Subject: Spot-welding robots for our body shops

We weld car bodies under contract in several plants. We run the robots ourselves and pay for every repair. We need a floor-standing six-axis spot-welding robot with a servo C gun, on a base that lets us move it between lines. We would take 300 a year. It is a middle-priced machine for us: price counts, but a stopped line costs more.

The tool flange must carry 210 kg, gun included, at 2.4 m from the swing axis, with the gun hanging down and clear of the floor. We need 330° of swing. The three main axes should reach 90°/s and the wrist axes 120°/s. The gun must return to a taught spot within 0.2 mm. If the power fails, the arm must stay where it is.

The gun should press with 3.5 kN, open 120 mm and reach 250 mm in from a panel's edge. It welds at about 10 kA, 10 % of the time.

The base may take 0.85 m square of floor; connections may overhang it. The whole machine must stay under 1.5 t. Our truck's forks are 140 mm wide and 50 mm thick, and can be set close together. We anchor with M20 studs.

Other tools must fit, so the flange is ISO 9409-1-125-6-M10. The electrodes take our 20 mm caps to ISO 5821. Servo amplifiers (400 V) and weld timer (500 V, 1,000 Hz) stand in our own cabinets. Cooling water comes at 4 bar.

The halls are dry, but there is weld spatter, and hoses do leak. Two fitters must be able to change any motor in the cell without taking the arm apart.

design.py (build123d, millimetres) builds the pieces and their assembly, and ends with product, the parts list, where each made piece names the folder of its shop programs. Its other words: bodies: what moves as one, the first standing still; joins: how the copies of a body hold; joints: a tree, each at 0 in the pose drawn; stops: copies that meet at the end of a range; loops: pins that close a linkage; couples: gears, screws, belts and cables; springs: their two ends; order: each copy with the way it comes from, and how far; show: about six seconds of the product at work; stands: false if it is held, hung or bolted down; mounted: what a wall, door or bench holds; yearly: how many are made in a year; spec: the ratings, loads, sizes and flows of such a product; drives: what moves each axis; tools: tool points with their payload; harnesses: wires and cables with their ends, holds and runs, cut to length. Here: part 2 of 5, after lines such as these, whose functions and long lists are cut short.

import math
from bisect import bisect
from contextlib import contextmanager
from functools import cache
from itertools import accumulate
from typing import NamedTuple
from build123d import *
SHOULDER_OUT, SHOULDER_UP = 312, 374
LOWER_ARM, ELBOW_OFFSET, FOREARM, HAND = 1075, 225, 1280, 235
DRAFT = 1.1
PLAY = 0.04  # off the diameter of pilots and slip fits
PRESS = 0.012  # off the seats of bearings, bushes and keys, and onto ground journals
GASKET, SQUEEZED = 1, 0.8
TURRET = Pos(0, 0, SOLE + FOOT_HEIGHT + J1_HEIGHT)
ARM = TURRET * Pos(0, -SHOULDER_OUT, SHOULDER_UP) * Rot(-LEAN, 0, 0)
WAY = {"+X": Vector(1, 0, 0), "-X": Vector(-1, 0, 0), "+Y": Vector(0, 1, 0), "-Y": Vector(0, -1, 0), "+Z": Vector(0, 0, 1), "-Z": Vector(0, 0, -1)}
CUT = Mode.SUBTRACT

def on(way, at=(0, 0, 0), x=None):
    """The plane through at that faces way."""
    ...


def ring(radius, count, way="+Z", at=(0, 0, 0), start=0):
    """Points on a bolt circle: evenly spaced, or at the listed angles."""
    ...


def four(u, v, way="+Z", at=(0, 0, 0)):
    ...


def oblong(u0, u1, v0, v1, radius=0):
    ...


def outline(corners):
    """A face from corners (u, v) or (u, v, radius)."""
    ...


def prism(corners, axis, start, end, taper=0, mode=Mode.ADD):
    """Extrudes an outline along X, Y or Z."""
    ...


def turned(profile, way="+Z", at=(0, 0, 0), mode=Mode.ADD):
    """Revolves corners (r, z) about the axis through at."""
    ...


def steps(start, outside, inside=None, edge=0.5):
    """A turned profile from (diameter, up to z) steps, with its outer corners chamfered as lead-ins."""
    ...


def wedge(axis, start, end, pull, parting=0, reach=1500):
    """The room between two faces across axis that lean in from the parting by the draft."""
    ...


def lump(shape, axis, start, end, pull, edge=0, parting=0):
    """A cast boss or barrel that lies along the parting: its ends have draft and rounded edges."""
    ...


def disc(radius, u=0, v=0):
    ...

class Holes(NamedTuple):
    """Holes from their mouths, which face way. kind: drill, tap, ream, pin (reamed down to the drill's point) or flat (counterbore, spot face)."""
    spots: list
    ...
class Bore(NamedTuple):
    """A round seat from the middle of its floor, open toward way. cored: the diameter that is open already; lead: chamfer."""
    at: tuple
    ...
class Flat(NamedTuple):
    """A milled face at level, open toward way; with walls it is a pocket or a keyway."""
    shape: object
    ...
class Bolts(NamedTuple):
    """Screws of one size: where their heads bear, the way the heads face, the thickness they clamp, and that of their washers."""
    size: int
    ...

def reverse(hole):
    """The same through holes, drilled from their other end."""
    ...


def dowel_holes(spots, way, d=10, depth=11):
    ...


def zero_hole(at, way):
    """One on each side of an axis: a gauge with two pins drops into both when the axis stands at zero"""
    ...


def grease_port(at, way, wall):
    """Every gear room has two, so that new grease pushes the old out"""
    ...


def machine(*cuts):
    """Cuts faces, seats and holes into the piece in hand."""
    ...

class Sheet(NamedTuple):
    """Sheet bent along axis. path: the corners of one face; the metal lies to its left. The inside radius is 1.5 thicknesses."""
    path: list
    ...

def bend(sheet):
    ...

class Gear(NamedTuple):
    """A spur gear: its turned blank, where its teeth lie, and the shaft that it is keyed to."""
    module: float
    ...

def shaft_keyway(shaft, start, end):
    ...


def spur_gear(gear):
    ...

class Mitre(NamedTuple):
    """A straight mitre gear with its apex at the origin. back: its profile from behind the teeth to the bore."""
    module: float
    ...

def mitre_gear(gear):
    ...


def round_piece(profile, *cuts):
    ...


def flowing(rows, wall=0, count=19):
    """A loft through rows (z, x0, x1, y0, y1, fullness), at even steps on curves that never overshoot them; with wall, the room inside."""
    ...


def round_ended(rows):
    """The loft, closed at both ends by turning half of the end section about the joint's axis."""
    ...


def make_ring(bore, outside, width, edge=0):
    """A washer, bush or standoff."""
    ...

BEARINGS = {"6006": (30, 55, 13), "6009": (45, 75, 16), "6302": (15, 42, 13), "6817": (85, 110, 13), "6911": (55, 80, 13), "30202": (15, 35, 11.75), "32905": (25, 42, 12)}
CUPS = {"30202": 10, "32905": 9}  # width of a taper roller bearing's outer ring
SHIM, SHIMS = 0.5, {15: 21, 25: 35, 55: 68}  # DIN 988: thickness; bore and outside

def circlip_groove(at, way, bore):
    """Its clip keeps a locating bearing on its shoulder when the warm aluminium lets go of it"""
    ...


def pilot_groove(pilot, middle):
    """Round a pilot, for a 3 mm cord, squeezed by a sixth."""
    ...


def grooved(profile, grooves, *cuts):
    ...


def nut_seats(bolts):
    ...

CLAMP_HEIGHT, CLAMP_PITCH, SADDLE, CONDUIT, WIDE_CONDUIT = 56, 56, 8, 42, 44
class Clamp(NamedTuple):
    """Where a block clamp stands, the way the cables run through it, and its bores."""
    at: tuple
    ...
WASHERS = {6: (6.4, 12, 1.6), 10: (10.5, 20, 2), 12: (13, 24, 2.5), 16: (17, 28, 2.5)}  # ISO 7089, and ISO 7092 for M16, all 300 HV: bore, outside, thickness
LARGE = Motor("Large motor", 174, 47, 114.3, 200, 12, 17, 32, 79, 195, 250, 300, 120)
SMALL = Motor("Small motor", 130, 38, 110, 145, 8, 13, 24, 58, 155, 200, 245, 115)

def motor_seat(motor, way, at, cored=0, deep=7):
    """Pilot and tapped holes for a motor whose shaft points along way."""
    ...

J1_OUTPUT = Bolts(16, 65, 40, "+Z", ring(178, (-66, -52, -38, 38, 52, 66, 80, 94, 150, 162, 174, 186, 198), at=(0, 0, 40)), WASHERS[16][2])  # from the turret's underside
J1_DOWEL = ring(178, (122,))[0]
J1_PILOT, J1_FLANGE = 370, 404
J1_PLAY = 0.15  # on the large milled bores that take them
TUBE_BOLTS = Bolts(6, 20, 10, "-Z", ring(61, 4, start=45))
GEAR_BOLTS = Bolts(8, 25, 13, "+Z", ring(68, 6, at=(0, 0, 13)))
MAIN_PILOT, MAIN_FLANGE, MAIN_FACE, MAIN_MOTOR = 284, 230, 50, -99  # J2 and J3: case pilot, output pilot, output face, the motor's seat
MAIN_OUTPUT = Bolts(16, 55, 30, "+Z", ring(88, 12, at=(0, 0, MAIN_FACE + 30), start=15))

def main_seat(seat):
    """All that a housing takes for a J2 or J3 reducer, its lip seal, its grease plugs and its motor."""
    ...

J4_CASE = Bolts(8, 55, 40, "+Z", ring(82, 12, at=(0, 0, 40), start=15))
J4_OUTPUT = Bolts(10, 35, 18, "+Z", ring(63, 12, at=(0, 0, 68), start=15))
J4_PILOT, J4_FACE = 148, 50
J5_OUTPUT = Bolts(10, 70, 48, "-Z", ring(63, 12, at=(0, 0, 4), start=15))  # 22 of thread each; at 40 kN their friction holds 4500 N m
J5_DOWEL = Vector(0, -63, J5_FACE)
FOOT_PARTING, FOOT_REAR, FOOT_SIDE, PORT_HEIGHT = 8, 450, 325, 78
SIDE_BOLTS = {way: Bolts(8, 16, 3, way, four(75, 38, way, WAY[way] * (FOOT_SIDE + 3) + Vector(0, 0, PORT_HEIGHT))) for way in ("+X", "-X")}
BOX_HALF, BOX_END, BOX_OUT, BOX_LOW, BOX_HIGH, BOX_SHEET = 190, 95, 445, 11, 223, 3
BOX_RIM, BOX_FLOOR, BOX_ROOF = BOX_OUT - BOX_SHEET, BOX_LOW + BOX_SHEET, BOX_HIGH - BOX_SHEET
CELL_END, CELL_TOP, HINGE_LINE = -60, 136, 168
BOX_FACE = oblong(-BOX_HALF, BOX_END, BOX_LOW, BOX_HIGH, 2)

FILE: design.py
BOX_OPENINGS = [oblong(8 - BOX_HALF, CELL_END - 6, BOX_LOW + 22, CELL_TOP - 6, 6),
                [(CELL_END + 7, BOX_LOW + 22, 6), (BOX_END - 10, BOX_LOW + 22, 6), (BOX_END - 10, BOX_HIGH - 22, 6), (22 - BOX_HALF, BOX_HIGH - 22, 6), (22 - BOX_HALF, CELL_TOP + 7, 6), (CELL_END + 7, CELL_TOP + 7, 6)]]
SUPPLY_BOX = Sheet([(BOX_RIM, BOX_END), (FOOT_SIDE, BOX_END), (FOOT_SIDE, -BOX_HALF), (BOX_RIM, -BOX_HALF)], BOX_SHEET, "Z", BOX_FLOOR, BOX_ROOF)
PARTITION = Sheet([(CELL_END, BOX_FLOOR), (CELL_END, CELL_TOP), (BOX_SHEET - BOX_HALF, CELL_TOP)], BOX_SHEET, "X", FOOT_SIDE + BOX_SHEET, BOX_RIM)
SHROUD = Sheet([(BOX_OUT, BOX_LOW), (BOX_OUT, BOX_HIGH), (FOOT_SIDE, BOX_HIGH)], BOX_SHEET, "Y", BOX_END, HINGE_LINE - 1)  # over the gun's sockets; their cables come from below
DOOR_RIM = SHROUD._replace(start=HINGE_LINE + 1, end=BOX_HALF - BOX_SHEET)
HINGES = [(BOX_OUT, HINGE_LINE, z) for z in (48, 180)]
HINGE_BOLTS = Bolts(4, 10, 3, "+Z", four(10, 18, at=(0, 0, 3)))
SHROUD_NUTS, DOOR_NUTS = (HINGE_BOLTS._replace(way="+X", spots=[p for at in HINGES for p in HINGE_BOLTS.moved("+X", at).spots if (p.Y - HINGE_LINE) * side > 0]) for side in (-1, 1))
LID_BOLTS = Bolts(5, 8, 2, "+X", [(BOX_OUT + 2, y, z) for y in (12 - BOX_HALF, BOX_END - 12) for z in (BOX_LOW + 12, BOX_HIGH - 12)])
BOX_EARTH = Holes([(FOOT_SIDE, -140, 185)], "-X", 6, BOX_SHEET)
SUPPLIES = {"weld": ("Weld socket", 40, "-Y", (385, -BOX_HALF, 168)), "water out": ("Water coupling", 23, "-Y", (412, -BOX_HALF, 50)), "water in": ("Water coupling", 23, "-Y", (412, -BOX_HALF, 100)),
            "servo": ("Panel socket", 23, "+Y", (385, BOX_END, 170)), "feedback": ("Feedback socket", 16, "+Y", (385, BOX_END, 115))}  # piece, thread, the way it faces, place
GLANDS = {name: (at[0], CELL_END - BOX_SHEET, at[2]) for name, (_, _, _, at) in SUPPLIES.items() if "water" in name}  # the hoses pass the partition unbroken


def make_supply_box():
    with BuildPart() as part:
        bend(SUPPLY_BOX)
        prism(oblong(355, 375, BOX_FLOOR - 6, BOX_FLOOR + 6, 3), "Y", -BOX_HALF, BOX_SHEET - BOX_HALF, mode=CUT)  # the cell's drain
        machine(SIDE_BOLTS["+X"].clear(), BOX_EARTH, Holes([(FOOT_SIDE + BOX_SHEET, 0, PORT_HEIGHT)], "+X", 90, BOX_SHEET))
        machine(*(Holes([at], way, thread + 0.5, BOX_SHEET) for _, thread, way, at in SUPPLIES.values()))
    return part.part


def box_plan(inset=0):
    radius = 2.5 * BOX_SHEET - inset
    return [(BOX_RIM, BOX_END - inset), (FOOT_SIDE + inset, BOX_END - inset, radius), (FOOT_SIDE + inset, inset - BOX_HALF, radius), (BOX_RIM, inset - BOX_HALF)]


def make_box_plate():
    """Floor and roof."""
    with BuildPart() as part:
        prism(box_plan(), "Z", 0, BOX_SHEET)
    return part.part


def make_box_partition():
    with BuildPart() as part:
        bend(PARTITION)
        prism(box_plan(BOX_SHEET), "Z", BOX_FLOOR, BOX_ROOF, mode=Mode.INTERSECT)
        machine(Holes(list(GLANDS.values()), "-Y", 20.5, BOX_SHEET))
    return part.part


def box_front(start, thick, openings, holes):
    with BuildPart() as part:
        prism(BOX_FACE, "X", start, start + thick)
        for opening in openings:
            prism(opening, "X", start, start + thick, mode=CUT)
        machine(holes)
    return part.part


def make_box_frame():
    return box_front(BOX_RIM, BOX_SHEET, BOX_OPENINGS, nut_seats(LID_BOLTS))


def make_lid_gasket():
    return box_front(BOX_OUT, GASKET, BOX_OPENINGS, LID_BOLTS.clear())


def make_supply_lid():
    return box_front(BOX_OUT, LID_BOLTS.grip, [], LID_BOLTS.clear())


def make_box_shroud():
    with BuildPart() as part:
        bend(SHROUD)
        machine(nut_seats(SHROUD_NUTS))
    return part.part


def make_door_rim():
    with BuildPart() as part:
        bend(DOOR_RIM)
        machine(nut_seats(DOOR_NUTS))
    return part.part


def make_box_door():
    with BuildPart() as part:
        prism([(FOOT_SIDE, BOX_LOW, 2), (BOX_OUT, BOX_LOW), (BOX_OUT, BOX_HIGH, 2.5 * BOX_SHEET), (FOOT_SIDE, BOX_HIGH)], "Y", DOOR_RIM.end, BOX_HALF)
    return part.part


def make_hinge():
    with BuildPart() as part:
        prism(oblong(-18, 18, -30, 30, 2), "Z", 0, HINGE_BOLTS.grip)
        prism(disc(4, 0, 4.5), "Y", -30, 30)
        machine(HINGE_BOLTS.clear())
    return part.part


# ---------------------------------------------------------------- J1 drive
CABLE_TUBE = steps(0, [(140, 10), (100 - PLAY, 200)], [(88, 200)], 1.5)
TUBE_GROOVES = [pilot_groove(100, z) for z in (26, 185)]  # in the reducer and in the turret
CENTRE_GEAR = Gear(2.5, 104, 0, 22, steps(0, [(265, 22)], [(116, 22)]), holes=(Holes(ring(100, 4, at=(0, 0, 22), start=45), "+Z", 8, 22, "tap"), GEAR_BOLTS.sunk(9), GEAR_BOLTS.clear()))
J1_PINION = Gear(2.5, 24, 75, 101, steps(8, [(50, 75), (65, 101)], [(32, 101)]), 32)  # from the motor's flange
J1_MOTOR = (2.5 * (104 + 24) / 2, 0, 119)


def make_cable_tube():
    return grooved(CABLE_TUBE, TUBE_GROOVES, TUBE_BOLTS.clear())


def make_centre_gear():
    return spur_gear(CENTRE_GEAR)


def make_j1_pinion():
    return spur_gear(J1_PINION)


# ---------------------------------------------------------------- turret, from the J1 reducer's output face
TURRET_PARTING, PLATE_TOP, TURRET_FRONT, TURRET_SIDE = 14, 42, -535, -481
J2_SEAT = (-102, -SHOULDER_OUT, SHOULDER_UP)
TRUNNION = Vector(-275, 220, 284)
HORN_IN, HORN_OUT = 166, 202  # the horns' faces from the balancer's middle
HORN_RIBS = [(200, 0, 370), (185, -46, 490)]  # y in the outer horn, angle, length; under the balancer they brace that horn against the inner one and the cheek
RIB_START, RIB_THICK, RIB_TOP, RIB_PEAK = -462, 24, 110, 225
TRUNNION_BOLTS = Bolts(10, 30, 12, "+Z", ring(39, 4, at=(0, 0, HORN_OUT + 12), start=45))
MAST_BOLTS = Bolts(8, 16, 6, "+Z", [(x, 128, 80) for x in (-14, 30)])
TAILS = [(TRUNNION.X + 100, 0, 0), (TRUNNION.X - 100, 0, 0)]  # two brackets lead the cables under the balancer
TAIL_BOLTS = Bolts(10, 25, 8, "+Z", [(0, y, 54) for y in (260, 294)])
J1_GUARD_BOLTS = Bolts(8, 16, 3, "+X", [(259, y, 95) for y in (-55, 55)])
J2_GUARD_BOLTS = Bolts(8, 16, 3, "+X", [(0, -SHOULDER_OUT + y, SHOULDER_UP + 140) for y in (-55, 55)])
HORN_CLAMP = Clamp((TURRET_SIDE, 60, 104), "-X", "-Y")
J1_PLUG = (-40, 92, 62)
J2_BUFFERS = [((-102, -523.3, 170), "-Y"), ((-88, -85, 428), "+Z")]
J2_BUFFER_HOLES = [Holes([at], way, 16, 22, "tap", False) for at, way in J2_BUFFERS]
JACKING_HOLES = Holes([(190, 190, PLATE_TOP), (-330, 120, PLATE_TOP), (30, 270, PLATE_TOP), (190, -190, PLATE_TOP)], "+Z", 10, PLATE_TOP - TURRET_PARTING, "tap")
ARCH_HOLES = Holes([(-62, y, z) for y in (-65, 80) for z in (190, 280, 370)], "+X", 8.5, 52)  # for the fixture
LUG_ANGLES = (-60, -30, 0, 30, 60)
LUG_HOLES = Holes(ring(271, LUG_ANGLES, at=(0, 0, -14)), "-Z", 12, 22, "tap", False)  # for the dogs of the swing stop, which are still to come
TURRET_ZEROS = [zero_hole((304.7, 0, 27), "+X"), zero_hole((-105, -SHOULDER_OUT - 205.4, SHOULDER_UP), "-Y")]
HORN_CUTS = [
    Flat(oblong(-110, 330, 0, 310), "-X", TURRET_SIDE, 6), HORN_CLAMP.bolts().tapped(),
    *(cut for way in ("+X", "-X") for cut in (
        Bore(TRUNNION + WAY[way] * HORN_OUT, way, 106, 8), Bore(TRUNNION + WAY[way] * (HORN_IN - 4), way, 50, HORN_OUT - HORN_IN + 4, 0, 1), TRUNNION_BOLTS.moved(way, TRUNNION).tapped())),
]
TURRET_CUTS = [
    Bore((0, 0, 0), "-Z", J1_FLANGE + J1_PLAY, 6, 280, 1), Bore((0, 0, 66), "-Z", 100 + J1_PLAY, 18, 88, 1),
    Flat(oblong(-160, 70, TURRET_FRONT - 28, TURRET_FRONT + 2, 12), "-Z", PLATE_TOP + 1, 32, True),  # where the gate was
    Flat(oblong(-100, 10, TURRET_FRONT - 28, TURRET_FRONT + 14, 12), "-Z", 28, 16, True), dowel_holes([J1_DOWEL], "-Z"),
    Flat(oblong(66, 262, -96, 96), "+Z", J1_MOTOR[2], 5), *motor_seat(LARGE, "-Z", J1_MOTOR, 100), J1_OUTPUT.sunk(4)._replace(d=WASHERS[16][1] + 1), J1_OUTPUT.clear(),
    Flat(oblong(-38, 54, 96, 152, 12), "+Z", 74, 5, True), MAST_BOLTS.tapped(),
    *(cut for at in TAILS for cut in (Flat(oblong(at[0] - 30, at[0] + 30, 234, 318, 12), "+Z", 46, 5, True), TAIL_BOLTS.moved("+Z", at).tapped())),
    Holes([Vector(J1_PLUG) + Vector(0, 0, 3)], "+Z", 18, 3, "flat", False), Holes([J1_PLUG], "+Z", 10, 15, "tap"),
    *main_seat(J2_SEAT),
    Flat(oblong(-112, 112, 76, 140, 12), "+X", 256, 6, True), J1_GUARD_BOLTS.tapped(),
    Flat(oblong(-SHOULDER_OUT - 112, -SHOULDER_OUT + 112, SHOULDER_UP + 85, SHOULDER_UP + 165, 12), "+X", -3, 8, True), J2_GUARD_BOLTS.tapped(),
    Bore(*J2_BUFFERS[1], 42, 5), *J2_BUFFER_HOLES,
]


def horn_rib(length):
    """It rises toward the outer horn, and its root is blended into a strip of the plate."""
    sole = PLATE_TOP - 10
    with BuildPart(mode=Mode.PRIVATE) as part:
        lump([(0, sole), (length, sole), (length, RIB_TOP), (165, RIB_TOP, 150), (0, RIB_PEAK)], "Y", -RIB_THICK / 2, RIB_THICK / 2, "Z", 4, sole)
        prism(oblong(6, length - 6, -RIB_THICK, RIB_THICK), "Z", sole, PLATE_TOP)
        fillet(part.edges().filter_by(Axis.X).filter_by_position(Axis.Z, PLATE_TOP - 1, PLATE_TOP + 1).sort_by(Axis.Y)[1:-1], 8)
    return part.part


@cache
def turret_outside():
    y, z = -SHOULDER_OUT, SHOULDER_UP
    plate = [(-155, TURRET_FRONT, 40), (65, TURRET_FRONT, 40), (110, -320, 150), (305, -130, 220), (305, 130, 220), (110, 335, 220), (-200, 335, 200), (-486.6, 306, 8), (-486.6, -25, 80), (-190, -250, 150)]
    with BuildSketch() as cheek:
        with BuildLine():
            Polyline((y + 204.7, z + 10), (y + 224, -20), (y - 216, -20), (y - 204.7, z + 10))
            ThreePointArc((y - 204.7, z + 10), (y, z + 205), (y + 204.7, z + 10))
        make_face()
    post = [(90, -20), (300, -20), (TRUNNION.Y + 66, TRUNNION.Z + 72, 66), (TRUNNION.Y - 62, TRUNNION.Z + 72, 66)]
    with BuildPart() as uprights:
        lump(cheek.sketch.face(), "X", -136, 12, "Z", 12, -20)
        for side in (1, -1):
            lump(post, "X", *sorted((TRUNNION.X + side * (HORN_IN - 6), TRUNNION.X + side * (HORN_OUT + 10))), "Z", 8, -20)
        lump([(-130, -20), (200, -20), (200, 335), (40, 432, 300), (-130, 432)], "X", -113, -63, "Z", 8, -20)  # the arch from cheek to horn
        prism([(0, 30), (56, 30), (50, 50), (8, 110, 100), (0, 200)], "Y", y - 190, y + 190)  # the cheek's flared root
        lump([(20, -20), (160, -20), (160, 172), (34, 172, 25)], "X", -486.5, -450, "Z", 6, -20)
        split(bisect_by=Plane.XY.offset(PLATE_TOP - 10))
    with BuildPart() as part:
        prism(plate, "Z", TURRET_PARTING, PLATE_TOP, 1.5)
        fillet(part.edges().group_by(Axis.Z)[-1], 4)
        add(uprights.part)
        for root, angle, length in HORN_RIBS:
            add(Pos(RIB_START, root) * Rot(0, 0, angle) * horn_rib(length))
        turned([(0, -6), (222, -6), (228, TURRET_PARTING), (228, 30), (162, 30), (156, 64, 8), (0, 64)])
        prism(oblong(67, 261, -95, 95, 22), "Z", 30, J1_MOTOR[2] + 4, DRAFT)
        prism(oblong(-30, 46, 104, 144, 8), "Z", 40, 78, 3)
        prism(oblong(-50, -4, y - 70, y - 15, 6), "Z", z + 170, z + 228, 3)  # the block on the cheek's crown
        for x, _, _ in TAILS:
            prism(oblong(x - 23, x + 23, 242, 310, 8), "Z", 40, 50, 3)
        for angle in LUG_ANGLES:  # lugs on which the casting stands; every robot must get swing stops, and none are fitted yet
            prism(Rot(0, 0, angle) * outline(oblong(252, 290, -22, 22, 6)), "Z", TURRET_PARTING, -14, 4)
        prism(oblong(-130, 40, TURRET_FRONT + 15, TURRET_FRONT + 50, 8), "Z", TURRET_PARTING, -14, 4)
    return part.part


@cache
def turret_rooms():
    """The gear case, the hollow under the cheek and the J2 reducer's pocket"""
    with BuildPart() as gears:
        turned([(0, -10), (140, -10), (140, 48, 4), (44, 48), (44, 70), (0, 70)])
        turned([(0, -10), (35, -10), (35, 28), (76, 28, 10), (76, 90, 10), (50, 90), (50, 130), (0, 130)], at=(J1_MOTOR[0], 0, 0))
    with BuildPart() as hollow:
        prism(oblong(-495, -124, 32, SHOULDER_UP - 70, 20), "X", -112, -12)
        prism(disc(190, *J2_SEAT[1:]), "X", -66, -14)
        turned(steps(-110, [(320, -36), (340, 40)], edge=0), "-X", J2_SEAT, CUT)
        turned([(0, 0), (164, 0), (164, 68, 15), (0, 68)], mode=CUT)
        prism(oblong(-112, -12, -495, -235, 20), "Z", 0, 100)
    with BuildPart() as pocket:
        turned(steps(-62, [(MAIN_PILOT - 10, 45)], edge=0), "-X", J2_SEAT)
    return gears.part, hollow.part, pocket.part


def make_turret():
    with BuildPart() as part:
        add(turret_outside())
        add(turret_rooms(), mode=CUT)
        machine(*TURRET_CUTS, *HORN_CUTS, JACKING_HOLES, ARCH_HOLES, LUG_HOLES, *TURRET_ZEROS)
    return part.part


MAST_TOP = 330
MAST = Sheet([(155, MAST_TOP), (100, MAST_TOP), (100, 74), (145, 74)], 6, "X", -27, 43)
MAST_CLAMP = Clamp((8, 135, MAST_TOP), "+Z", "+Y")
TAIL_CLAMP = Clamp((0, 470, 46), "-Z", "-X")
J1_GUARD = Sheet([(259, 80), (259, 470), (70, 470)], 3, "Y", -95, 95)
J2_GUARD = Sheet([(-3, SHOULDER_UP + 158), (-3, SHOULDER_UP + 100), (330, SHOULDER_UP + 100), (330, SHOULDER_UP + 25)], 3, "Y", -SHOULDER_OUT - 100, -SHOULDER_OUT + 100)


def make_cable_mast():
    with BuildPart() as part:
        bend(MAST)
        machine(MAST_BOLTS.clear(), MAST_CLAMP.bolts().tapped(MAST.thick))
    return part.part


def make_tail_bracket():
    with BuildPart() as part:
        prism(oblong(-22, 22, 244, 526, 8), "Z", 46, 54)
        machine(TAIL_BOLTS.clear(), TAIL_CLAMP.bolts().tapped(8))
    return part.part


def make_j1_guard():
    with BuildPart() as part:
        bend(J1_GUARD)
        machine(J1_GUARD_BOLTS.clear())
    return part.part


def make_j2_guard():
    with BuildPart() as part:
        bend(J2_GUARD)
        machine(J2_GUARD_BOLTS.clear())
    return part.part


# ---------------------------------------------------------------- lower arm, from the J2 axis
ARM_ROWS = [(0, -364, -146, -192, 192, 7), (110, -370, -144, -184, 170, 7), (220, -378, -140, -168, 132, 6), (310, -382, -114, -154, 121, 6), (430, -382, -136, -140, 121, 6),
            (650, -382, -184, -122, 120, 6), (860, -380, -212, -120, 120, 6), (960, -356, -224, -140, 140, 7), (LOWER_ARM, -348, -228, -152, 152, 8)]
ARM_WALL, ARM_PAD = 11, -388
J3_SEAT = (-184, 0, 0)  # from the J3 axis
HUBS = [((J2_SEAT[0], 0, 0), 176), ((J3_SEAT[0], 0, LOWER_ARM), 142)]  # its reducer's seat, radius
HUB_POCKET = 106
CRANK = Vector(TRUNNION.X, 180, -20)  # the balancer's pin
CRANK_FACE = -354
SLOT_FLOOR, SLOT_WALL = [(128, 100, 40), (128, -75, 40), (96, -175)], 16  # falls away under the balancer's rod when the arm leans forward
CRANK_BOLTS = Bolts(8, 20, 8, "+Z", ring(30, 2, at=(0, 0, 8), start=90))
ARM_CLAMPS = [Clamp((ARM_PAD, 0, z), "-X", "+Z") for z in (330, 810)]
ARM_WINDOWS = (480, 660)
ARM_COVER_BOLTS = Bolts(6, 12, 3, "-X", [(ARM_PAD - 3, y, z) for y in (-48, 48) for z in (395, 570, 745)])
ARM_EARTH = Holes([(ARM_PAD, 55, 362)], "-X", 6, 10, "tap", False)
J3_LUG, J3_RANGE = 85, (-79, 180)
J3_BUFFERS = [Holes([(-194, side * J3_LUG, 864)], way, 16, 22, "tap", False) for way, side in (("-Y", -1), ("+Y", 1))]
ARM_REAR_HOLES = Holes([(-262, 124, z) for z in (740, 800)], "+Y", 10, 17, "tap")  # for the user's equipment
ARM_ZEROS = [zero_hole((x, row[3], row[0]), "-Y") for x, row in ((-215, ARM_ROWS[0]), (-265, ARM_ROWS[-1]))]
STOP_LUG = [(0, 222), (39, 223, 4), (56, 254, 8), (0, 320), (-70, 262, 60), (-180, 240, 150), (-264, 208, 10), (-268, 179.6, 3), (-205, 193), (-100, 205)]  # meets the buffers face on, just past both ends of J2
HUB_CUTS = [[Bore(Vector(seat) - Vector(MAIN_FACE - 8, 0, 0), "+X", 2 * radius + 86, 22), Bore(Vector(seat) - Vector(MAIN_FACE, 0, 0), "+X", MAIN_FLANGE, 8, 0, 1),
             reverse(MAIN_OUTPUT.moved("-X", seat).clear()), MAIN_OUTPUT.moved("-X", seat).sunk(4)] for seat, radius in HUBS]
HUB_HOLES = Holes([Vector(seat) + (-MAIN_FACE, y, 0) for seat, _ in HUBS for y in (-45, 45)], "+X", 10, 33, "tap")  # for pushing the arm off its pilots
ARM_CUTS = [
    Flat(oblong(-66, 66, 270, 870), "-X", ARM_PAD, 6), ARM_COVER_BOLTS.tapped(), ARM_EARTH, *(c.bolts().tapped(20) for c in ARM_CLAMPS),
    Bore((CRANK_FACE, CRANK.Y, CRANK.Z), "-X", 82, 8), Bore((-214, CRANK.Y, CRANK.Z), "-X", 40, 140, 0, 1), CRANK_BOLTS.moved("-X", (CRANK_FACE, CRANK.Y, CRANK.Z)).tapped(),
]


@cache
def arm_outside():
    with BuildPart() as lug:
        lump(STOP_LUG, "X", -205, -80, "Y")
        prism([(-210, 50), (-210, -150), (-126, -272), (-70, -272), (-70, 50)], "Z", 170, 330, mode=Mode.INTERSECT)
        turned([(0, -210), (300, -210), (300, -130), (228, -79), (0, -79)], "+X", (0, -110, 60), Mode.INTERSECT)
    with BuildPart() as part:
        add(round_ended(ARM_ROWS))
        for (x, _, z), radius in HUBS:
            lump(disc(radius, 0, z), "X", x - MAIN_FACE - 50, x - MAIN_FACE + 13, "Y")
        lump([(100, CRANK.Z - 75), (CRANK.Y + 50, CRANK.Z - 42, 46), (CRANK.Y + 50, CRANK.Z + 42, 46), (100, CRANK.Z + 75)], "X", -360, -200, "Y", 6)  # clevis
        lump([(-64, 290, 14), (0, 275, 60), (64, 290, 14), (64, 850, 14), (0, 865, 60), (-64, 850, 14)], "X", ARM_PAD - 5, -345, "Y")  # pad for cover and clamps
        add(lug.part)
        lump([(-J3_LUG, 838, 4), (0, 832), (J3_LUG, 838, 4), (J3_LUG, 886, 2), (0, 888), (-J3_LUG, 886, 2)], "X", -235, -172, "Y")  # lug for the elbow's buffers
        prism(oblong(-283, -241, 717, 823, 20), "Y", 112, 124, 5)
    return part.part


@cache
def arm_rooms():
    """The hollow with its two windows, a pocket in each hub, and the clevis slot."""
    with BuildPart() as hollow:
        add(flowing(ARM_ROWS, ARM_WALL))
        prism([(-200, 105), (-95, 194, 170), (95, 194, 170), (200, 105), (200, 1000), (70, 921, 130), (-70, 921, 130), (-200, 1000)], "X", -400, -100, mode=Mode.INTERSECT)
        prism([(-200, 850), (-200, 1010), (-240, 1010), (-240, 885)], "Y", -200, 200, mode=CUT)
        prism(oblong(120, 220, 0, 163, 12), "X", CRANK.X - 37, CRANK.X + 37, mode=CUT)
        for z in ARM_WINDOWS:
            prism(oblong(-36, 36, z - 70, z + 70, 36), "X", -400, -350)
    pockets = []
    for ((x, _, z), radius), row in zip(HUBS, (ARM_ROWS[0], ARM_ROWS[-1])):
        lip = x - row[1] - 22
        with BuildPart() as pocket:
            turned([(0, MAIN_FACE + 33), (HUB_POCKET, MAIN_FACE + 33), (row[4] - 18, MAIN_FACE + 14 + 16 * bool(z), 12), (row[4] - 18, lip, 22), (HUB_POCKET, lip), (HUB_POCKET, lip + 40), (0, lip + 40)], "-X", (x, 0, z))
            if not z:
                floor = [(corner[0] - SLOT_WALL, corner[1]) for corner in SLOT_FLOOR]
                prism([(floor[0][0], 200), *floor[1:], (200, -200), (200, 200)], "X", CRANK.X - 39, CRANK.X + 39, mode=CUT)
                prism(disc(46, CRANK.Y, CRANK.Z), "X", -400, -204, mode=CUT)
        pockets.append(pocket.part)
    with BuildPart() as slot:
        prism([*SLOT_FLOOR, (240, -175), (240, 150), (150, 150)], "X", CRANK.X - 25, CRANK.X + 25)
    return hollow.part, *pockets, slot.part


def make_lower_arm():
    with BuildPart() as part:
        add(arm_outside())
        add(arm_rooms(), mode=CUT)
        machine(*HUB_CUTS[0], *HUB_CUTS[1], *ARM_CUTS, HUB_HOLES, *J3_BUFFERS, ARM_REAR_HOLES, *ARM_ZEROS)
    return part.part


def make_arm_cover():
    with BuildPart() as part:
        prism(oblong(-60, 60, 380, 760, 12), "X", ARM_PAD - 3, ARM_PAD)
        machine(ARM_COVER_BOLTS.clear())
    return part.part


# ---------------------------------------------------------------- balancer, from its trunnions; z runs to its tail
PULL = (TURRET * Pos(TRUNNION)).position - (ARM * Pos(CRANK)).position
CAN = Plane((TURRET * Pos(TRUNNION)).position, (1, 0, 0), PULL).location
CAN_RADIUS, CAN_FRONT, CAN_TAIL, CAN_BOSS = 135, -190, 282, 160
HEAD_BOLTS = Bolts(10, 40, 22, "-Z", ring(124, 10, at=(0, 0, -22)))
CAN_LID_BOLTS = Bolts(6, 12, 4, "+Z", ring(54, 3, at=(0, 0, 4), start=30))
CAN_MOUTH = Bore((0, 0, CAN_FRONT + 40), "-Z", 230, 40, 226, 0.5)  # through the cast throat, which piston and outer spring must pass
CAN_HOLES = [HEAD_BOLTS.moved("+Z", (0, 0, CAN_FRONT)).tapped(), CAN_LID_BOLTS.moved("+Z", (0, 0, CAN_TAIL)).tapped(),
             Holes(ring(54, 3, at=(0, 0, CAN_TAIL), start=90), "+Z", 12, 20, "tap")]  # under the lid: jack screws take the preload while the pins go in or out
CAN_CUTS = [
    Flat(disc(140), "-Z", CAN_FRONT, 5), CAN_MOUTH, Flat(disc(100), "+Z", CAN_TAIL, 6), *CAN_HOLES,
    *(cut for way, side in (("+X", 1), ("-X", -1)) for cut in (Flat(disc(46), way, side * CAN_BOSS, 6), Bore((side * (CAN_BOSS - 30), 0, 0), way, 50 - PRESS, 30, 0, 1))),
]
SPIGOT = 104  # centres the core spring
CAN_HEAD = steps(-22, [(2 * CAN_RADIUS, 0), (230 - PLAY, 5), (SPIGOT, 18)], [(50 - PRESS, 8), (44, 18)], 1)
ROD_LENGTH = 488  # between its shoulders
BALANCER_ROD = steps(-36, [(24, -6), (19, 0), (40 - 2 * PLAY, ROD_LENGTH), (25 - PLAY, ROD_LENGTH + 24), (19, ROD_LENGTH + 30), (24, ROD_LENGTH + 54)], edge=2)
PISTON = steps(-10, [(SPIGOT, 0), (224, 20)], [(25, 20)], 1)
EYE_LENGTH = 93
ROD_START = EYE_LENGTH - PULL.length
SPRING_LENGTH = ROD_START + ROD_LENGTH + 10 - (CAN_FRONT + 5)
# Together 78 N/mm: 19 kN upright and 33 kN at 76 degrees. The peened and preset wires work between 430 and 890 MPa with the Wahl factor, and stay 20 clear of solid.
SPRINGS = {"Outer spring": (22, 224, 8, 690), "Inner spring": (18, 175, 10, 640), "Core spring": (14, 134, 13.5, 620)}  # wire, outside, working coils, free length; wound right, left and right
SPRING_GRADE = "61SiCr7 EN 10089, 1600 MPa"
TRUNNION_PIN = steps(CAN_BOSS - 28, [(40 - PLAY, CAN_BOSS + 0.2), (50 - PLAY, HORN_OUT), (100, HORN_OUT + 12)], edge=1)
PULLER_HOLE = Holes([(0, 0, HORN_OUT + 12)], "+Z", 12, 20, "tap", False)
CRANK_PIN = steps(-136, [(40 - PLAY, 0), (78, 8)], edge=1)
ROD_EYE = [(-44, -44, 44), (44, -44, 44), (44, 25, 40), (25, 60, 30), (25, EYE_LENGTH), (-25, EYE_LENGTH), (-25, 60, 30), (-44, 25, 40)]
ROD_EYE_CUTS = [Bore((-22, 0, 0), "+X", 50 - PRESS, 44, 0, 1), Holes([(0, 0, EYE_LENGTH)], "+Z", 24, 42, "tap", False)]


@cache
def can_outside():
    with BuildPart() as part:
        turned([(0, CAN_FRONT - 4), (CAN_RADIUS, CAN_FRONT - 4), (CAN_RADIUS, CAN_TAIL - 14, 40), (66, CAN_TAIL + 4), (0, CAN_TAIL + 4)])
        add(wedge("Z", CAN_FRONT - 3.9, CAN_TAIL + 3.9, "Y"), mode=Mode.INTERSECT)
        lump(disc(42), "X", -CAN_BOSS - 4, CAN_BOSS + 4, "Y")
    return part.part


@cache
def can_room():
    with BuildPart() as part:
        turned([(0, CAN_FRONT - 10), (113, CAN_FRONT - 10), (113, CAN_FRONT + 30), (123, CAN_FRONT + 60), (123, CAN_TAIL - 26, 22), (40, CAN_TAIL - 18), (40, CAN_TAIL + 10), (0, CAN_TAIL + 10)])
    return part.part


def make_balancer_can():
    with BuildPart() as part:
        add(can_outside())
        add(can_room(), mode=CUT)
        machine(*CAN_CUTS)
    return part.part


def make_balancer_head():
    return round_piece(CAN_HEAD, HEAD_BOLTS.clear())


def make_balancer_lid():
    with BuildPart() as part:
        prism(disc(65), "Z", 0, 4)
        machine(CAN_LID_BOLTS.clear())
    return part.part


def make_balancer_rod():
    return round_piece(BALANCER_ROD)


def make_piston():
    return round_piece(PISTON)


def make_rod_eye():
    with BuildPart() as part:
        prism(ROD_EYE, "X", -22, 22)
        machine(*ROD_EYE_CUTS)
    return part.part


def make_spring(name):
    wire, outside, *_ = SPRINGS[name]
    return make_ring(outside - 2 * wire, outside, SPRING_LENGTH)


def make_trunnion_pin():
    return round_piece(TRUNNION_PIN, TRUNNION_BOLTS.clear(), PULLER_HOLE)


def make_crank_pin():
    return round_piece(CRANK_PIN, CRANK_BOLTS.clear())


# ---------------------------------------------------------------- elbow housing, from the J3 axis
ELBOW_PARTING, GEARBOX_FRONT, GEARBOX_REAR, GEARBOX_TOP = -125, -360, -212, 385
MOTOR_STEP = 96 / math.sqrt(2)  # the wrist motors stand 96 from the forearm's axis, on the diagonals
WRIST_MOTORS = {"J4": (-MOTOR_STEP, GEARBOX_REAR, ELBOW_OFFSET + MOTOR_STEP), "J5": (MOTOR_STEP, GEARBOX_REAR, ELBOW_OFFSET + MOTOR_STEP), "J6": (MOTOR_STEP, GEARBOX_REAR, ELBOW_OFFSET - MOTOR_STEP)}
ROOT = (0, GEARBOX_FRONT, ELBOW_OFFSET)
ROOT_PILOT, FRONT_WALL, GEARBOX_SIDE, GEARBOX_FLOOR = 150, 35, -152, 96
ROOT_BOLTS = Bolts(12, 45, 20, "+Z", ring(113, 16, at=(0, 0, 20), start=11.25), WASHERS[12][2])  # from the forearm's root
BRIDGE_THICK = 6
BRIDGE_BOLTS = Bolts(8, 20, BRIDGE_THICK, "+Z", four(50, 30, at=(-30, -285, GEARBOX_TOP + BRIDGE_THICK)))
BRIDGE_CLAMPS = [Clamp((x, -284, GEARBOX_TOP + BRIDGE_THICK), "+Z", "+X", (WIDE_CONDUIT, 27)) for x in (-170, 90)]
SOCKET_PLATE_BOLTS = Bolts(6, 12, 3, "-Y", four(70, 55, "-Y", (8, GEARBOX_FRONT - 3, -5)))
SOCKET_WINDOW = oblong(-42, 66, -64, 38, 20)
GEARBOX_PLUG = (-105, GEARBOX_FRONT, GEARBOX_FLOOR + 10)
GEARBOX_OUTLET = grease_port((GEARBOX_SIDE, -255, 250), "-X", 18)
CABLE_GUARD_BOLTS = Bolts(6, 12, 3, "-X", [(GEARBOX_SIDE - 3, -305, z) for z in (232, 283)])
ELBOW_JIG = [GEARBOX_OUTLET, CABLE_GUARD_BOLTS.tapped(), zero_hole((-196, -184, 0), "-Y"), Holes([(0, -285, -96)], "-Z", 20, 20)]  # the last drains the dry room
WEB_HOLES = Holes([(-112, -190, 48), (-112, -182, -100)], "+X", 10, 56, "tap")  # for lifting and for the fixture

ELBOW_CUTS = [
    *main_seat(J3_SEAT),
    Flat(oblong(-160, 155, -105, 400), "-Y", GEARBOX_FRONT, 7), Bore(Vector(ROOT) + Vector(0, 24, 0), "-Y", ROOT_PILOT, 24, 140, 3.2), ROOT_BOLTS.moved("-Y", ROOT).tapped(),
    Bore(Vector(ROOT) + Vector(0, 2.4, 0), "-Y", ROOT_PILOT + 8, 2.4, ROOT_PILOT),  # for the O-ring
    SOCKET_PLATE_BOLTS.tapped(), Holes([GEARBOX_PLUG], "-Y", 10, FRONT_WALL, "tap"),
    Flat([(-140, 220, 12), (-4, 220, 12), (-4, 85, 12), (160, 85, 12), (160, 366, 12), (-140, 366, 12)], "+Y", GEARBOX_REAR, 10, True),
    *(cut for at in WRIST_MOTORS.values() for cut in motor_seat(SMALL, "-Y", at, deep=22)),
    Flat(oblong(-160, 155, -370, -198), "+Z", GEARBOX_TOP, 7), BRIDGE_BOLTS.tapped(), Holes(BRIDGE_CLAMPS[1].bolts().at(CLAMP_HEIGHT + BRIDGE_THICK), "+Z", 9, 6, "flat", False),
]


@cache
def elbow_outside():
    gearbox = [(GEARBOX_FRONT - 5.9, -98), (GEARBOX_REAR + 8, -98, 22), (GEARBOX_REAR + 8, GEARBOX_TOP + 5.9, 22), (GEARBOX_FRONT - 5.9, GEARBOX_TOP + 5.9)]
    web = [(-350, -92, 20), (-60, -168), (-60, 168), (-200, 205, 40), (-350, 205, 20)]
    with BuildPart() as box:
        prism(gearbox, "X", ELBOW_PARTING, 148, DRAFT)
        prism(gearbox, "X", ELBOW_PARTING, GEARBOX_SIDE, DRAFT)
        fillet([e for e in box.edges().group_by(Axis.X)[0] + box.edges().group_by(Axis.X)[-1] if e.center().Y > GEARBOX_FRONT + 1], 10)
    with BuildPart() as part:
        turned([(0, -221), (180, -221, 6), (183, ELBOW_PARTING), (178, -105, 12), (135, -81, 12), (0, -81)], "+X")
        prism(web, "X", ELBOW_PARTING, -168, 8)
        prism(web, "X", ELBOW_PARTING, -112, 8)
        for side, end, reach in zip((-1, 1), J3_RANGE, (235, 219)):  # two blocks meet the arm's buffers face on, 2 degrees past the ends of J3
            block = Rot(0, 0, end + 2 * side) * outline(oblong(*sorted((side * (J3_LUG + 18), side * (J3_LUG + 50))), -reach, -140, 8))
            prism(block, "X", ELBOW_PARTING, -212, 1.5)
            prism(block, "X", ELBOW_PARTING, -114, 8)
        prism(oblong(-185.4, -170, -16, 16, 3), "X", ELBOW_PARTING, -214, DRAFT)  # pad for the zero hole
        add(box.part)
    return part.part


@cache
def elbow_rooms():
    """The wrist drives' gear case, the dry room below it and the J3 reducer's pocket"""
    with BuildPart() as gears:
        for low, high in ((GEARBOX_FLOOR, 362), (-76, GEARBOX_FLOOR - 12)):
            prism(oblong(-134, 132, low, high, 20), "Y", GEARBOX_FRONT + FRONT_WALL, GEARBOX_REAR - 20)
        prism(disc(14, *WRIST_MOTORS["J4"][::2]), "Y", GEARBOX_FRONT + FRONT_WALL - 8, GEARBOX_FRONT + FRONT_WALL)  # for the screw of the J4 pinion
        for _, y, z in CABLE_GUARD_BOLTS.spots:  # bosses keep the guard's threads out of the grease
            prism(disc(12, y, z), "X", GEARBOX_SIDE, GEARBOX_SIDE + 23, 5, CUT)
        for window in (disc(70, 0, ELBOW_OFFSET), SOCKET_WINDOW):
            prism(window, "Y", GEARBOX_FRONT - 10, GEARBOX_FRONT + FRONT_WALL + 3)
    with BuildPart() as pocket:
        turned(steps(-62, [(MAIN_PILOT - 10, 45)], edge=0), "-X", J3_SEAT)
    return gears.part, pocket.part


def make_elbow_housing():
    with BuildPart() as part:
        add(elbow_outside())
        add(elbow_rooms(), mode=CUT)
        machine(*ELBOW_CUTS, WEB_HOLES, *ELBOW_JIG)
    return part.part


BRIDGE = Sheet([(-445, 335), (-405, GEARBOX_TOP), (165, GEARBOX_TOP), (165, 230)], BRIDGE_THICK, "Y", -340, -228)
IO_BOX_AT = (165 + BRIDGE_THICK, -300, 300)
IO_BOX_BOLTS = Bolts(6, 12, 5, "+Z", [(0, v, 5) for v in (-45, 45)])
TOOL_SOCKET = (190, GEARBOX_FRONT - 3, -12)
SPARE_HOLES = [(46, GEARBOX_FRONT - 3, -44), (190, GEARBOX_FRONT - 3, -58)]
SPARE_COVER_AT = (-4, GEARBOX_FRONT - 3, 18)
SPARE_COVER_BOLTS = Bolts(4, 10, 4, "+Z", [(u, 0, 4) for u in (-32, 32)])
SPARE_COVER_SEATS = nut_seats(SPARE_COVER_BOLTS.moved("-Y", SPARE_COVER_AT))
CABLE_GUARD = Sheet([(-250, -345), (GEARBOX_SIDE, -345), (GEARBOX_SIDE, -288)], 3, "Z", 215, 300)
CONDUIT_BRACKET = Sheet([(-350, 490), (-350, GEARBOX_TOP + BRIDGE_THICK), (-272, GEARBOX_TOP + BRIDGE_THICK)], 3, "X", -250, -95)
CONDUIT_BRACKET_BOLTS = Bolts(5, 8, 3, "+Z", [(x, -284, GEARBOX_TOP + BRIDGE_THICK + 3) for x in (-134, -108)])


def make_cable_bridge():
    with BuildPart() as part:
        bend(BRIDGE)
        for edge, tongue in ((-345, -297), (-223, -267)):  # the tongue parts the two bundles, which drop beside it
            prism([(-460, edge), (-187, edge), (-200, tongue, 20), (-460, tongue)], "Z", 320, 400, mode=CUT)
        machine(BRIDGE_BOLTS.clear(), *BRIDGE_HOLES)
    return part.part


BRIDGE_HOLES = [*(c.bolts().tapped(BRIDGE_THICK) for c in BRIDGE_CLAMPS), IO_BOX_BOLTS.moved("+X", IO_BOX_AT).tapped(BRIDGE_THICK), CONDUIT_BRACKET_BOLTS.tapped(BRIDGE_THICK)]


def make_cable_guard():
    with BuildPart() as part:
        bend(CABLE_GUARD)
        machine(CABLE_GUARD_BOLTS.clear())
    return part.part


def make_conduit_bracket():
    """Keeps the dress pack from falling forward off the bridge."""
    with BuildPart() as part:
        bend(CONDUIT_BRACKET)
        prism(oblong(-270, -147, 370, 420, 8), "Y", -360, -260, mode=CUT)
        for x in (-234, -182):
            prism(oblong(x, x + 40, 438, 472, 6), "Y", -360, -340, mode=CUT)
        machine(CONDUIT_BRACKET_BOLTS.clear())
    return part.part


def make_io_box():
    with BuildPart() as part:
        prism(oblong(-200, -16, -95, 85, 8), "Z", 0, 95)
        fillet(part.edges().group_by(Axis.Z)[-1], 4)
        prism(oblong(-20, 12, -60, 60, 4), "Z", 0, 5)
        prism(disc(6, 0, 55), "X", -20, -2)
        machine(IO_BOX_BOLTS.clear())
    return part.part


def make_socket_plate():
    with BuildPart() as part:
        prism([(-78, -80, 5), (215, -80, 5), (215, 18, 5), (94, 18, 3), (94, 68, 5), (-78, 68, 5)], "Y", GEARBOX_FRONT - 3, GEARBOX_FRONT)
        machine(SOCKET_PLATE_BOLTS.clear(), Holes([TOOL_SOCKET, *SPARE_HOLES, SPARE_COVER_AT], "-Y", 23.5, 3), SPARE_COVER_SEATS)
    return part.part


def make_spare_cover():
    with BuildPart() as part:
        prism(oblong(-40, 40, -24, 24, 5), "Z", 0, SPARE_COVER_BOLTS.grip)
        prism(oblong(-25, 25, -19, 19, 6), "Z", SPARE_COVER_BOLTS.grip, 22)
        fillet(part.edges().group_by(Axis.Z)[-1], 3)
        machine(SPARE_COVER_BOLTS.clear())
    return part.part


# ---------------------------------------------------------------- forearm, along z from its root
FOREARM_LENGTH = 590
J4_SEAT = FOREARM + GEARBOX_FRONT - FOREARM_LENGTH  # behind the wrist centre
BULKHEAD = FOREARM_LENGTH - 52  # closes the J4 reducer's grease room
J4_PORTS = [grease_port((0, side * 90, BULKHEAD + 8), way, 24) for way, side in (("-Y", -1), ("+Y", 1))]
FOREARM_ZERO = zero_hole((0, 90, FOREARM_LENGTH - 10), "+Y")
ROOT_SEAT = Bore((0, 0, 1), "-Z", 75 - PRESS, 24, 66, 0.5)
ROOT_GROOVE = circlip_groove(Vector(ROOT_SEAT.at) - (0, 0, BEARINGS["6009"][2]), "-Z", BEARINGS["6009"][1])
FOREARM_CUTS = [
    Flat(disc(82), "-Z", -23, 5), Flat(disc(155) - disc((ROOT_PILOT - PLAY) / 2), "-Z", 0, 28, True), ROOT_SEAT, ROOT_GROOVE, reverse(ROOT_BOLTS.clear()),
    Flat(disc(95), "+Z", FOREARM_LENGTH, 5), Bore((0, 0, FOREARM_LENGTH - 38), "+Z", J4_PILOT, 38, 136, 1), J4_CASE.moved("+Z", (0, 0, FOREARM_LENGTH)).tapped(),
    Bore((0, 0, BULKHEAD - 9), "+Z", 80, 9, 66, 0.8),
]
ROOT_BACK_FACE = (202, 20)  # the face under the screws' heads: inner diameter, z


@cache
def forearm_outside():
    end = FOREARM_LENGTH + 4
    with BuildPart() as part:
        turned([(0, -27), (78, -27), (79, 5), (100, 5), (100, 25), (97, 70, 60), (82, 150, 200), (79, end - 90, 100), (90, end - 50, 20), (90, end), (0, end)])
        add(wedge("Z", -26.9, end - 0.1, "Y"), mode=Mode.INTERSECT)
        lump(disc(128), "Z", -5, 25, "Y")
    return part.part


@cache
def forearm_room():
    with BuildPart() as part:
        turned([(0, -35), (33, -35), (33, 12, 4), (82, 22, 12), (82, 65, 40), (68, 150, 150), (68, BULKHEAD - 16, 10), (33, BULKHEAD - 16),
                (33, BULKHEAD), (68, BULKHEAD, 2), (68, FOREARM_LENGTH + 10), (0, FOREARM_LENGTH + 10)])
    return part.part


def make_forearm():
    with BuildPart() as part:
        add(forearm_outside())
        add(forearm_room(), mode=CUT)
        turned(oblong(ROOT_BACK_FACE[0] / 2, 135, ROOT_BACK_FACE[1], ROOT_BACK_FACE[1] + 10), mode=CUT)
        machine(*FOREARM_CUTS, *J4_PORTS, FOREARM_ZERO)
    return part.part


# ---------------------------------------------------------------- wrist drives
WHEEL_AT = {"J4": 935, "J5": 971, "J6": 1007}  # the hubs' faces behind the wrist centre; shafts are drawn from there too


def wrist_wheel(shaft, nose, hub, length, seat=None):
    """64 teeth behind a hub whose nose bears on an inner ring. seat: the bearing of the next shaft in, which floats there."""
    bore = [(shaft, 22), (seat + PRESS, length)] if seat else [(shaft, length)]
    screw = Holes([(0, hub / 2, 16)], "+Y", 6, (hub - shaft) / 2 + 1, "tap")
    return Gear(2, 64, length - 16, length, steps(0, [(nose, 1), (hub, length - 16), (132, length)], bore), shaft, (screw,))


def wrist_pinion(start, end):
    """32 teeth on a sleeve, from the motor's flange."""
    sleeve = [(38, end)] if end > start + 18 else []
    return Gear(2, 32, start, start + 18, steps(8, [(38, start), (68, start + 18), *sleeve], [(24, end)]), 24)


WHEELS = {"J4": wrist_wheel(45, 53, 65, 44, 55), "J5": wrist_wheel(30, 37, 52, 44, 42), "J6": wrist_wheel(15, 22, 39, 38)}
PINIONS = {"J4": wrist_pinion(88, 106), "J5": wrist_pinion(52, 70), "J6": wrist_pinion(22, 60)}
REAR_BEARINGS = {"J4": "6009", "J5": "6006", "J6": "6302"}
SHOULDERS = {axis: WHEEL_AT[axis] - BEARINGS[name][2] for axis, name in REAR_BEARINGS.items()}
NOSE, NOSE_END, CROSS_END, J5_BEARING, J5_HUB = 36, 86, 91, 47, 124  # where the taper roller pairs begin and end; the J5 drive gear's bearing and the end of its hub
NOSE_WIDTH, CROSS_WIDTH = BEARINGS["32905"][2], BEARINGS["30202"][2]
CUP_SEAT = NOSE_END - NOSE_WIDTH + CUPS["32905"]  # the shoulder that takes the J6 drive gear's thrust
THRUST_WASHER = (15, 28, 2.5)
J4_SHAFT = steps(J4_SEAT + 2, [(45 - PRESS, J4_SEAT + 72), (50, SHOULDERS["J4"]), (45 + PRESS, WHEEL_AT["J4"] + 22)], [(36, WHEEL_AT["J4"] + 22)])
J5_SHAFT = steps(J5_HUB - 32, [(30 + PRESS, J5_HUB), (33.7, SHOULDERS["J5"]), (30 + PRESS, WHEEL_AT["J5"] + 22)], [(21, WHEEL_AT["J5"] + 22)], 1)
J6_SHAFT = steps(50, [(15 + PRESS, NOSE_END + THRUST_WASHER[2]), (18, SHOULDERS["J6"]), (15 + PRESS, WHEEL_AT["J6"] + 37)], edge=1)  # would whirl at 4000 rpm, and turns at 1800
KEYWAYS = {"J4 shaft": (45, 20, (J4_SEAT + 12, WHEEL_AT["J4"] + 0.5)), "J5 shaft": (30, 20, (J5_HUB - 26, WHEEL_AT["J5"] + 0.5)),
           "J6 shaft": (15, 32, (52, WHEEL_AT["J6"] + 2)), "Cross shaft": (15, 32, (CROSS_END + 2,))}  # shaft, key length, starts; J6's keys bear 45 MPa at its rated torque


def keyways(name):
    shaft, length, starts = KEYWAYS[name]
    return [shaft_keyway(shaft, z, z + length) for z in starts]


J6_SHAFT_HOLE = Holes([(0, 0, 50)], "-Z", 5, 12, "tap", False)
CROSS_HOLE = Holes([(0, 0, 127.5)], "+Z", 5, 10, "tap", False)
TIGHT = PRESS / 2
CUP_PRESS = 0.03  # P6: only their fit keeps the J6 drive gear's cups from moving forward
LARGE_MITRE = Mitre(3, 24, 12, 30, [(29, 44), (25, 44), (25, 74.5), (24.5, 75), (15, 75)], (Holes([(0, 25, 63.5)], "+Y", 6, 11, "tap"),))
SMALL_MITRE = Mitre(2.5, 18, 9, 15, [(14, 44), (11, 44), (11, 45), (7.5, 45)], (Holes([(0, 14, 35)], "+Y", 4, 7.5, "tap"),))
J5_DRIVE = LARGE_MITRE._replace(cuts=(Holes([(0, 27, J5_HUB - 16)], "+Y", 6, 13, "tap"),), back=[  # its hub houses the bearings of the J6 drive gear
    (31, J5_BEARING - SHIM), (27.5 + TIGHT, J5_BEARING - SHIM), (27.5 + TIGHT, 60), (27, 62), (27, J5_HUB - 0.5), (26.5, J5_HUB),
    (15, J5_HUB), (15, NOSE_END + 5), (18.5, NOSE_END + 5), (18.5, CUP_SEAT), (21 - CUP_PRESS / 2, CUP_SEAT)])
J6_DRIVE = SMALL_MITRE._replace(cuts=(), back=[(16, NOSE - SHIM), (12.5 + TIGHT, NOSE - SHIM), (12.5 + TIGHT, NOSE_END - 1.5), (12, NOSE_END - 0.5), (7.5, NOSE_END - 0.5)])
CROSS_SHAFT = SMALL_MITRE._replace(shaft=0, cuts=(*keyways("Cross shaft"), CROSS_HOLE), back=[(11, NOSE - SHIM), (7.5 + TIGHT, NOSE - SHIM), (7.5 + TIGHT, 126.5), (7, 127.5), (0, 127.5)])
UPPER_SPUR, LOWER_SPUR = (Gear(2, teeth, 112, 128, steps(CROSS_END, [(21, CROSS_END + 2), (30, 112), (2 * teeth + 4, 128)], [(15, 128)]), 15) for teeth in (64, 44))
SPUR_CENTRES = UPPER_SPUR.teeth + LOWER_SPUR.teeth
SPACERS = {"Cone spacer": (25.2, 30, NOSE_END - NOSE - 2 * NOSE_WIDTH), "Cup spacer": (37, 41.8, NOSE_END - NOSE - 2 * NOSE_WIDTH),
           "Cross spacer": (15.2, 20, CROSS_END - NOSE - 2 * CROSS_WIDTH)}  # bore, outside, length; ground to leave a taper roller pair without play
SLEEVE_BORE = [(35 - PRESS, NOSE + CROSS_WIDTH), (29, CROSS_END - CROSS_WIDTH), (35 - PRESS, 102)]
SEAL_TRACK = (69, 83)
UPPER_SLEEVE = [(26 - PLAY / 2, 62), (37.5, 62), (40, SEAL_TRACK[0]), (40, SEAL_TRACK[1]), (42, SEAL_TRACK[1]), (42.5 + TIGHT, SEAL_TRACK[1] + 1), (42.5 + TIGHT, 96), (45, 96), (45, 101.5), (44.5, 102),
                (18.5, 102), (17.5 - TIGHT, 101), (17.5 - TIGHT, SLEEVE_BORE[1][1]), (14.5, SLEEVE_BORE[1][1]), (14.5, SLEEVE_BORE[0][1]), (17.5 - TIGHT, SLEEVE_BORE[0][1]), (17.5 - TIGHT, NOSE + 1), (18.5, NOSE),
                (25, NOSE), (26 - PLAY / 2, NOSE + 2)]  # a cone leads the seal's lip onto a track of its own, below the bearing's seat
LOWER_SLEEVE = steps(NOSE, [(52 - PLAY, 96), (80, 102)], SLEEVE_BORE)
SLEEVE_GROOVE = pilot_groove(52, 54)
UPPER_SLEEVE_BOLTS = Bolts(6, 50, 40, "+Z", ring(33, 6, at=(0, 0, 102), start=30))
LOWER_SLEEVE_BOLTS = Bolts(6, 16, 6, "+Z", ring(33, 4, at=(0, 0, 102), start=45))


def make_wheel(axis):
    return spur_gear(WHEELS[axis])


def make_pinion(axis):
    return spur_gear(PINIONS[axis])


def make_j4_shaft():
    return round_piece(J4_SHAFT, *keyways("J4 shaft"))


def make_j5_shaft():
    return round_piece(J5_SHAFT, *keyways("J5 shaft"))


def make_j6_shaft():
    return round_piece(J6_SHAFT, *keyways("J6 shaft"), J6_SHAFT_HOLE)


def make_spacer(name):
    return make_ring(*SPACERS[name])


def make_cross_shaft():
    return mitre_gear(CROSS_SHAFT)


def make_j5_drive_gear():
    return mitre_gear(J5_DRIVE)


def make_j6_drive_gear():
    return mitre_gear(J6_DRIVE)


def make_large_mitre_gear():
    return mitre_gear(LARGE_MITRE)


def make_small_mitre_gear():
    return mitre_gear(SMALL_MITRE)


def make_upper_spur():
    return spur_gear(UPPER_SPUR)


def make_lower_spur():
    return spur_gear(LOWER_SPUR)


def make_upper_sleeve():
    return grooved(UPPER_SLEEVE, [SLEEVE_GROOVE], UPPER_SLEEVE_BOLTS.clear())


def make_lower_sleeve():
    return round_piece(LOWER_SLEEVE, LOWER_SLEEVE_BOLTS.clear())


# ---------------------------------------------------------------- wrist body and fork, from the wrist centre
NECK_END, WRIST_FRONT = J4_SEAT - J4_FACE, -42
J5_SEAT, J6_SEAT = (-122, 0, 0), (0, 0, -172)
NECK_BOLTS = J4_OUTPUT.moved("-Y", (0, J4_SEAT, 0))
NECK_BACK_FACE = (106, NECK_END - 18)
CAP_BOLTS = Bolts(5, 12, 4, "-Y", four(35, 35, "-Y", (0, WRIST_FRONT - 4, 0)))
WRIST_GROOVE = circlip_groove((0, J5_BEARING, 0), "-Y", BEARINGS["6911"][1])
WRIST_CUTS = [
    Flat(disc(78), "+Y", NECK_END, 6), Bore((0, NECK_END - 6, 0), "+Y", 84, 6, 70, 0.5), reverse(NECK_BOLTS.clear()),
    Flat(oblong(-47, 80, -70, 70, 11), "-Y", WRIST_FRONT, 16, True), Bore((0, 60, 0), "-Y", 80 - PRESS, 60 - WRIST_FRONT, 70, 0.5), WRIST_GROOVE, CAP_BOLTS.tapped(),
    Flat(disc(80), "-X", -70, 6), Bore((-20, 0, 0), "-X", 78, 50), Bore((-64, 0, 0), "-X", 84, 6, 78, 0.5), J5_OUTPUT.moved("+X", J5_SEAT).tapped(), dowel_holes([on("+X", J5_SEAT).from_local_coords(J5_DOWEL)], "-X"),
    Flat(disc(60), "+X", 62, 6), Bore((24, 0, 0), "+X", 52, 38, 0, 0.5), UPPER_SLEEVE_BOLTS.moved("+X", (0, 0, 0)).tapped(),
]
J5_OUTLET = grease_port((0, 0, -55), "-Z", 16)
WRIST_ZEROS = [zero_hole((0, NECK_END - 9, 74), "+Z"), zero_hole((53, 0, 55), "+Z")]
CHEEK, GEAR_CASE = (84, 64, SPUR_CENTRES), (69, 49, SPUR_CENTRES)
CHEEK_FACE = 132
COVER_BOLTS = Bolts(6, 20, 9, "+X", ring(76.5, (0, 60, 120, 180), "+X", (CHEEK_FACE + 9, 0, 0)) + ring(56.5, (185, 240, 300, 355), "+X", (CHEEK_FACE + 9, 0, -SPUR_CENTRES)))
CHEEK_HOLES = Holes(ring(100, (0, 45, 135, 180), "+X", (-61, 0, 0)), "+X", 6.8, 67)  # for pushing the reducer out
FORK_PORTS = [grease_port((106, 0, CHEEK[0]), "+Z", 16), grease_port((0, -39.7, -125), "-Y", 14), grease_port((0, 39.7, -125), "+Y", 14)]  # out of the spur case; into and out of J6
FORK_ZEROS = [zero_hole((88, -CHEEK[0], 0), "-Y"), zero_hole((0, -105, -160), "-Y")]
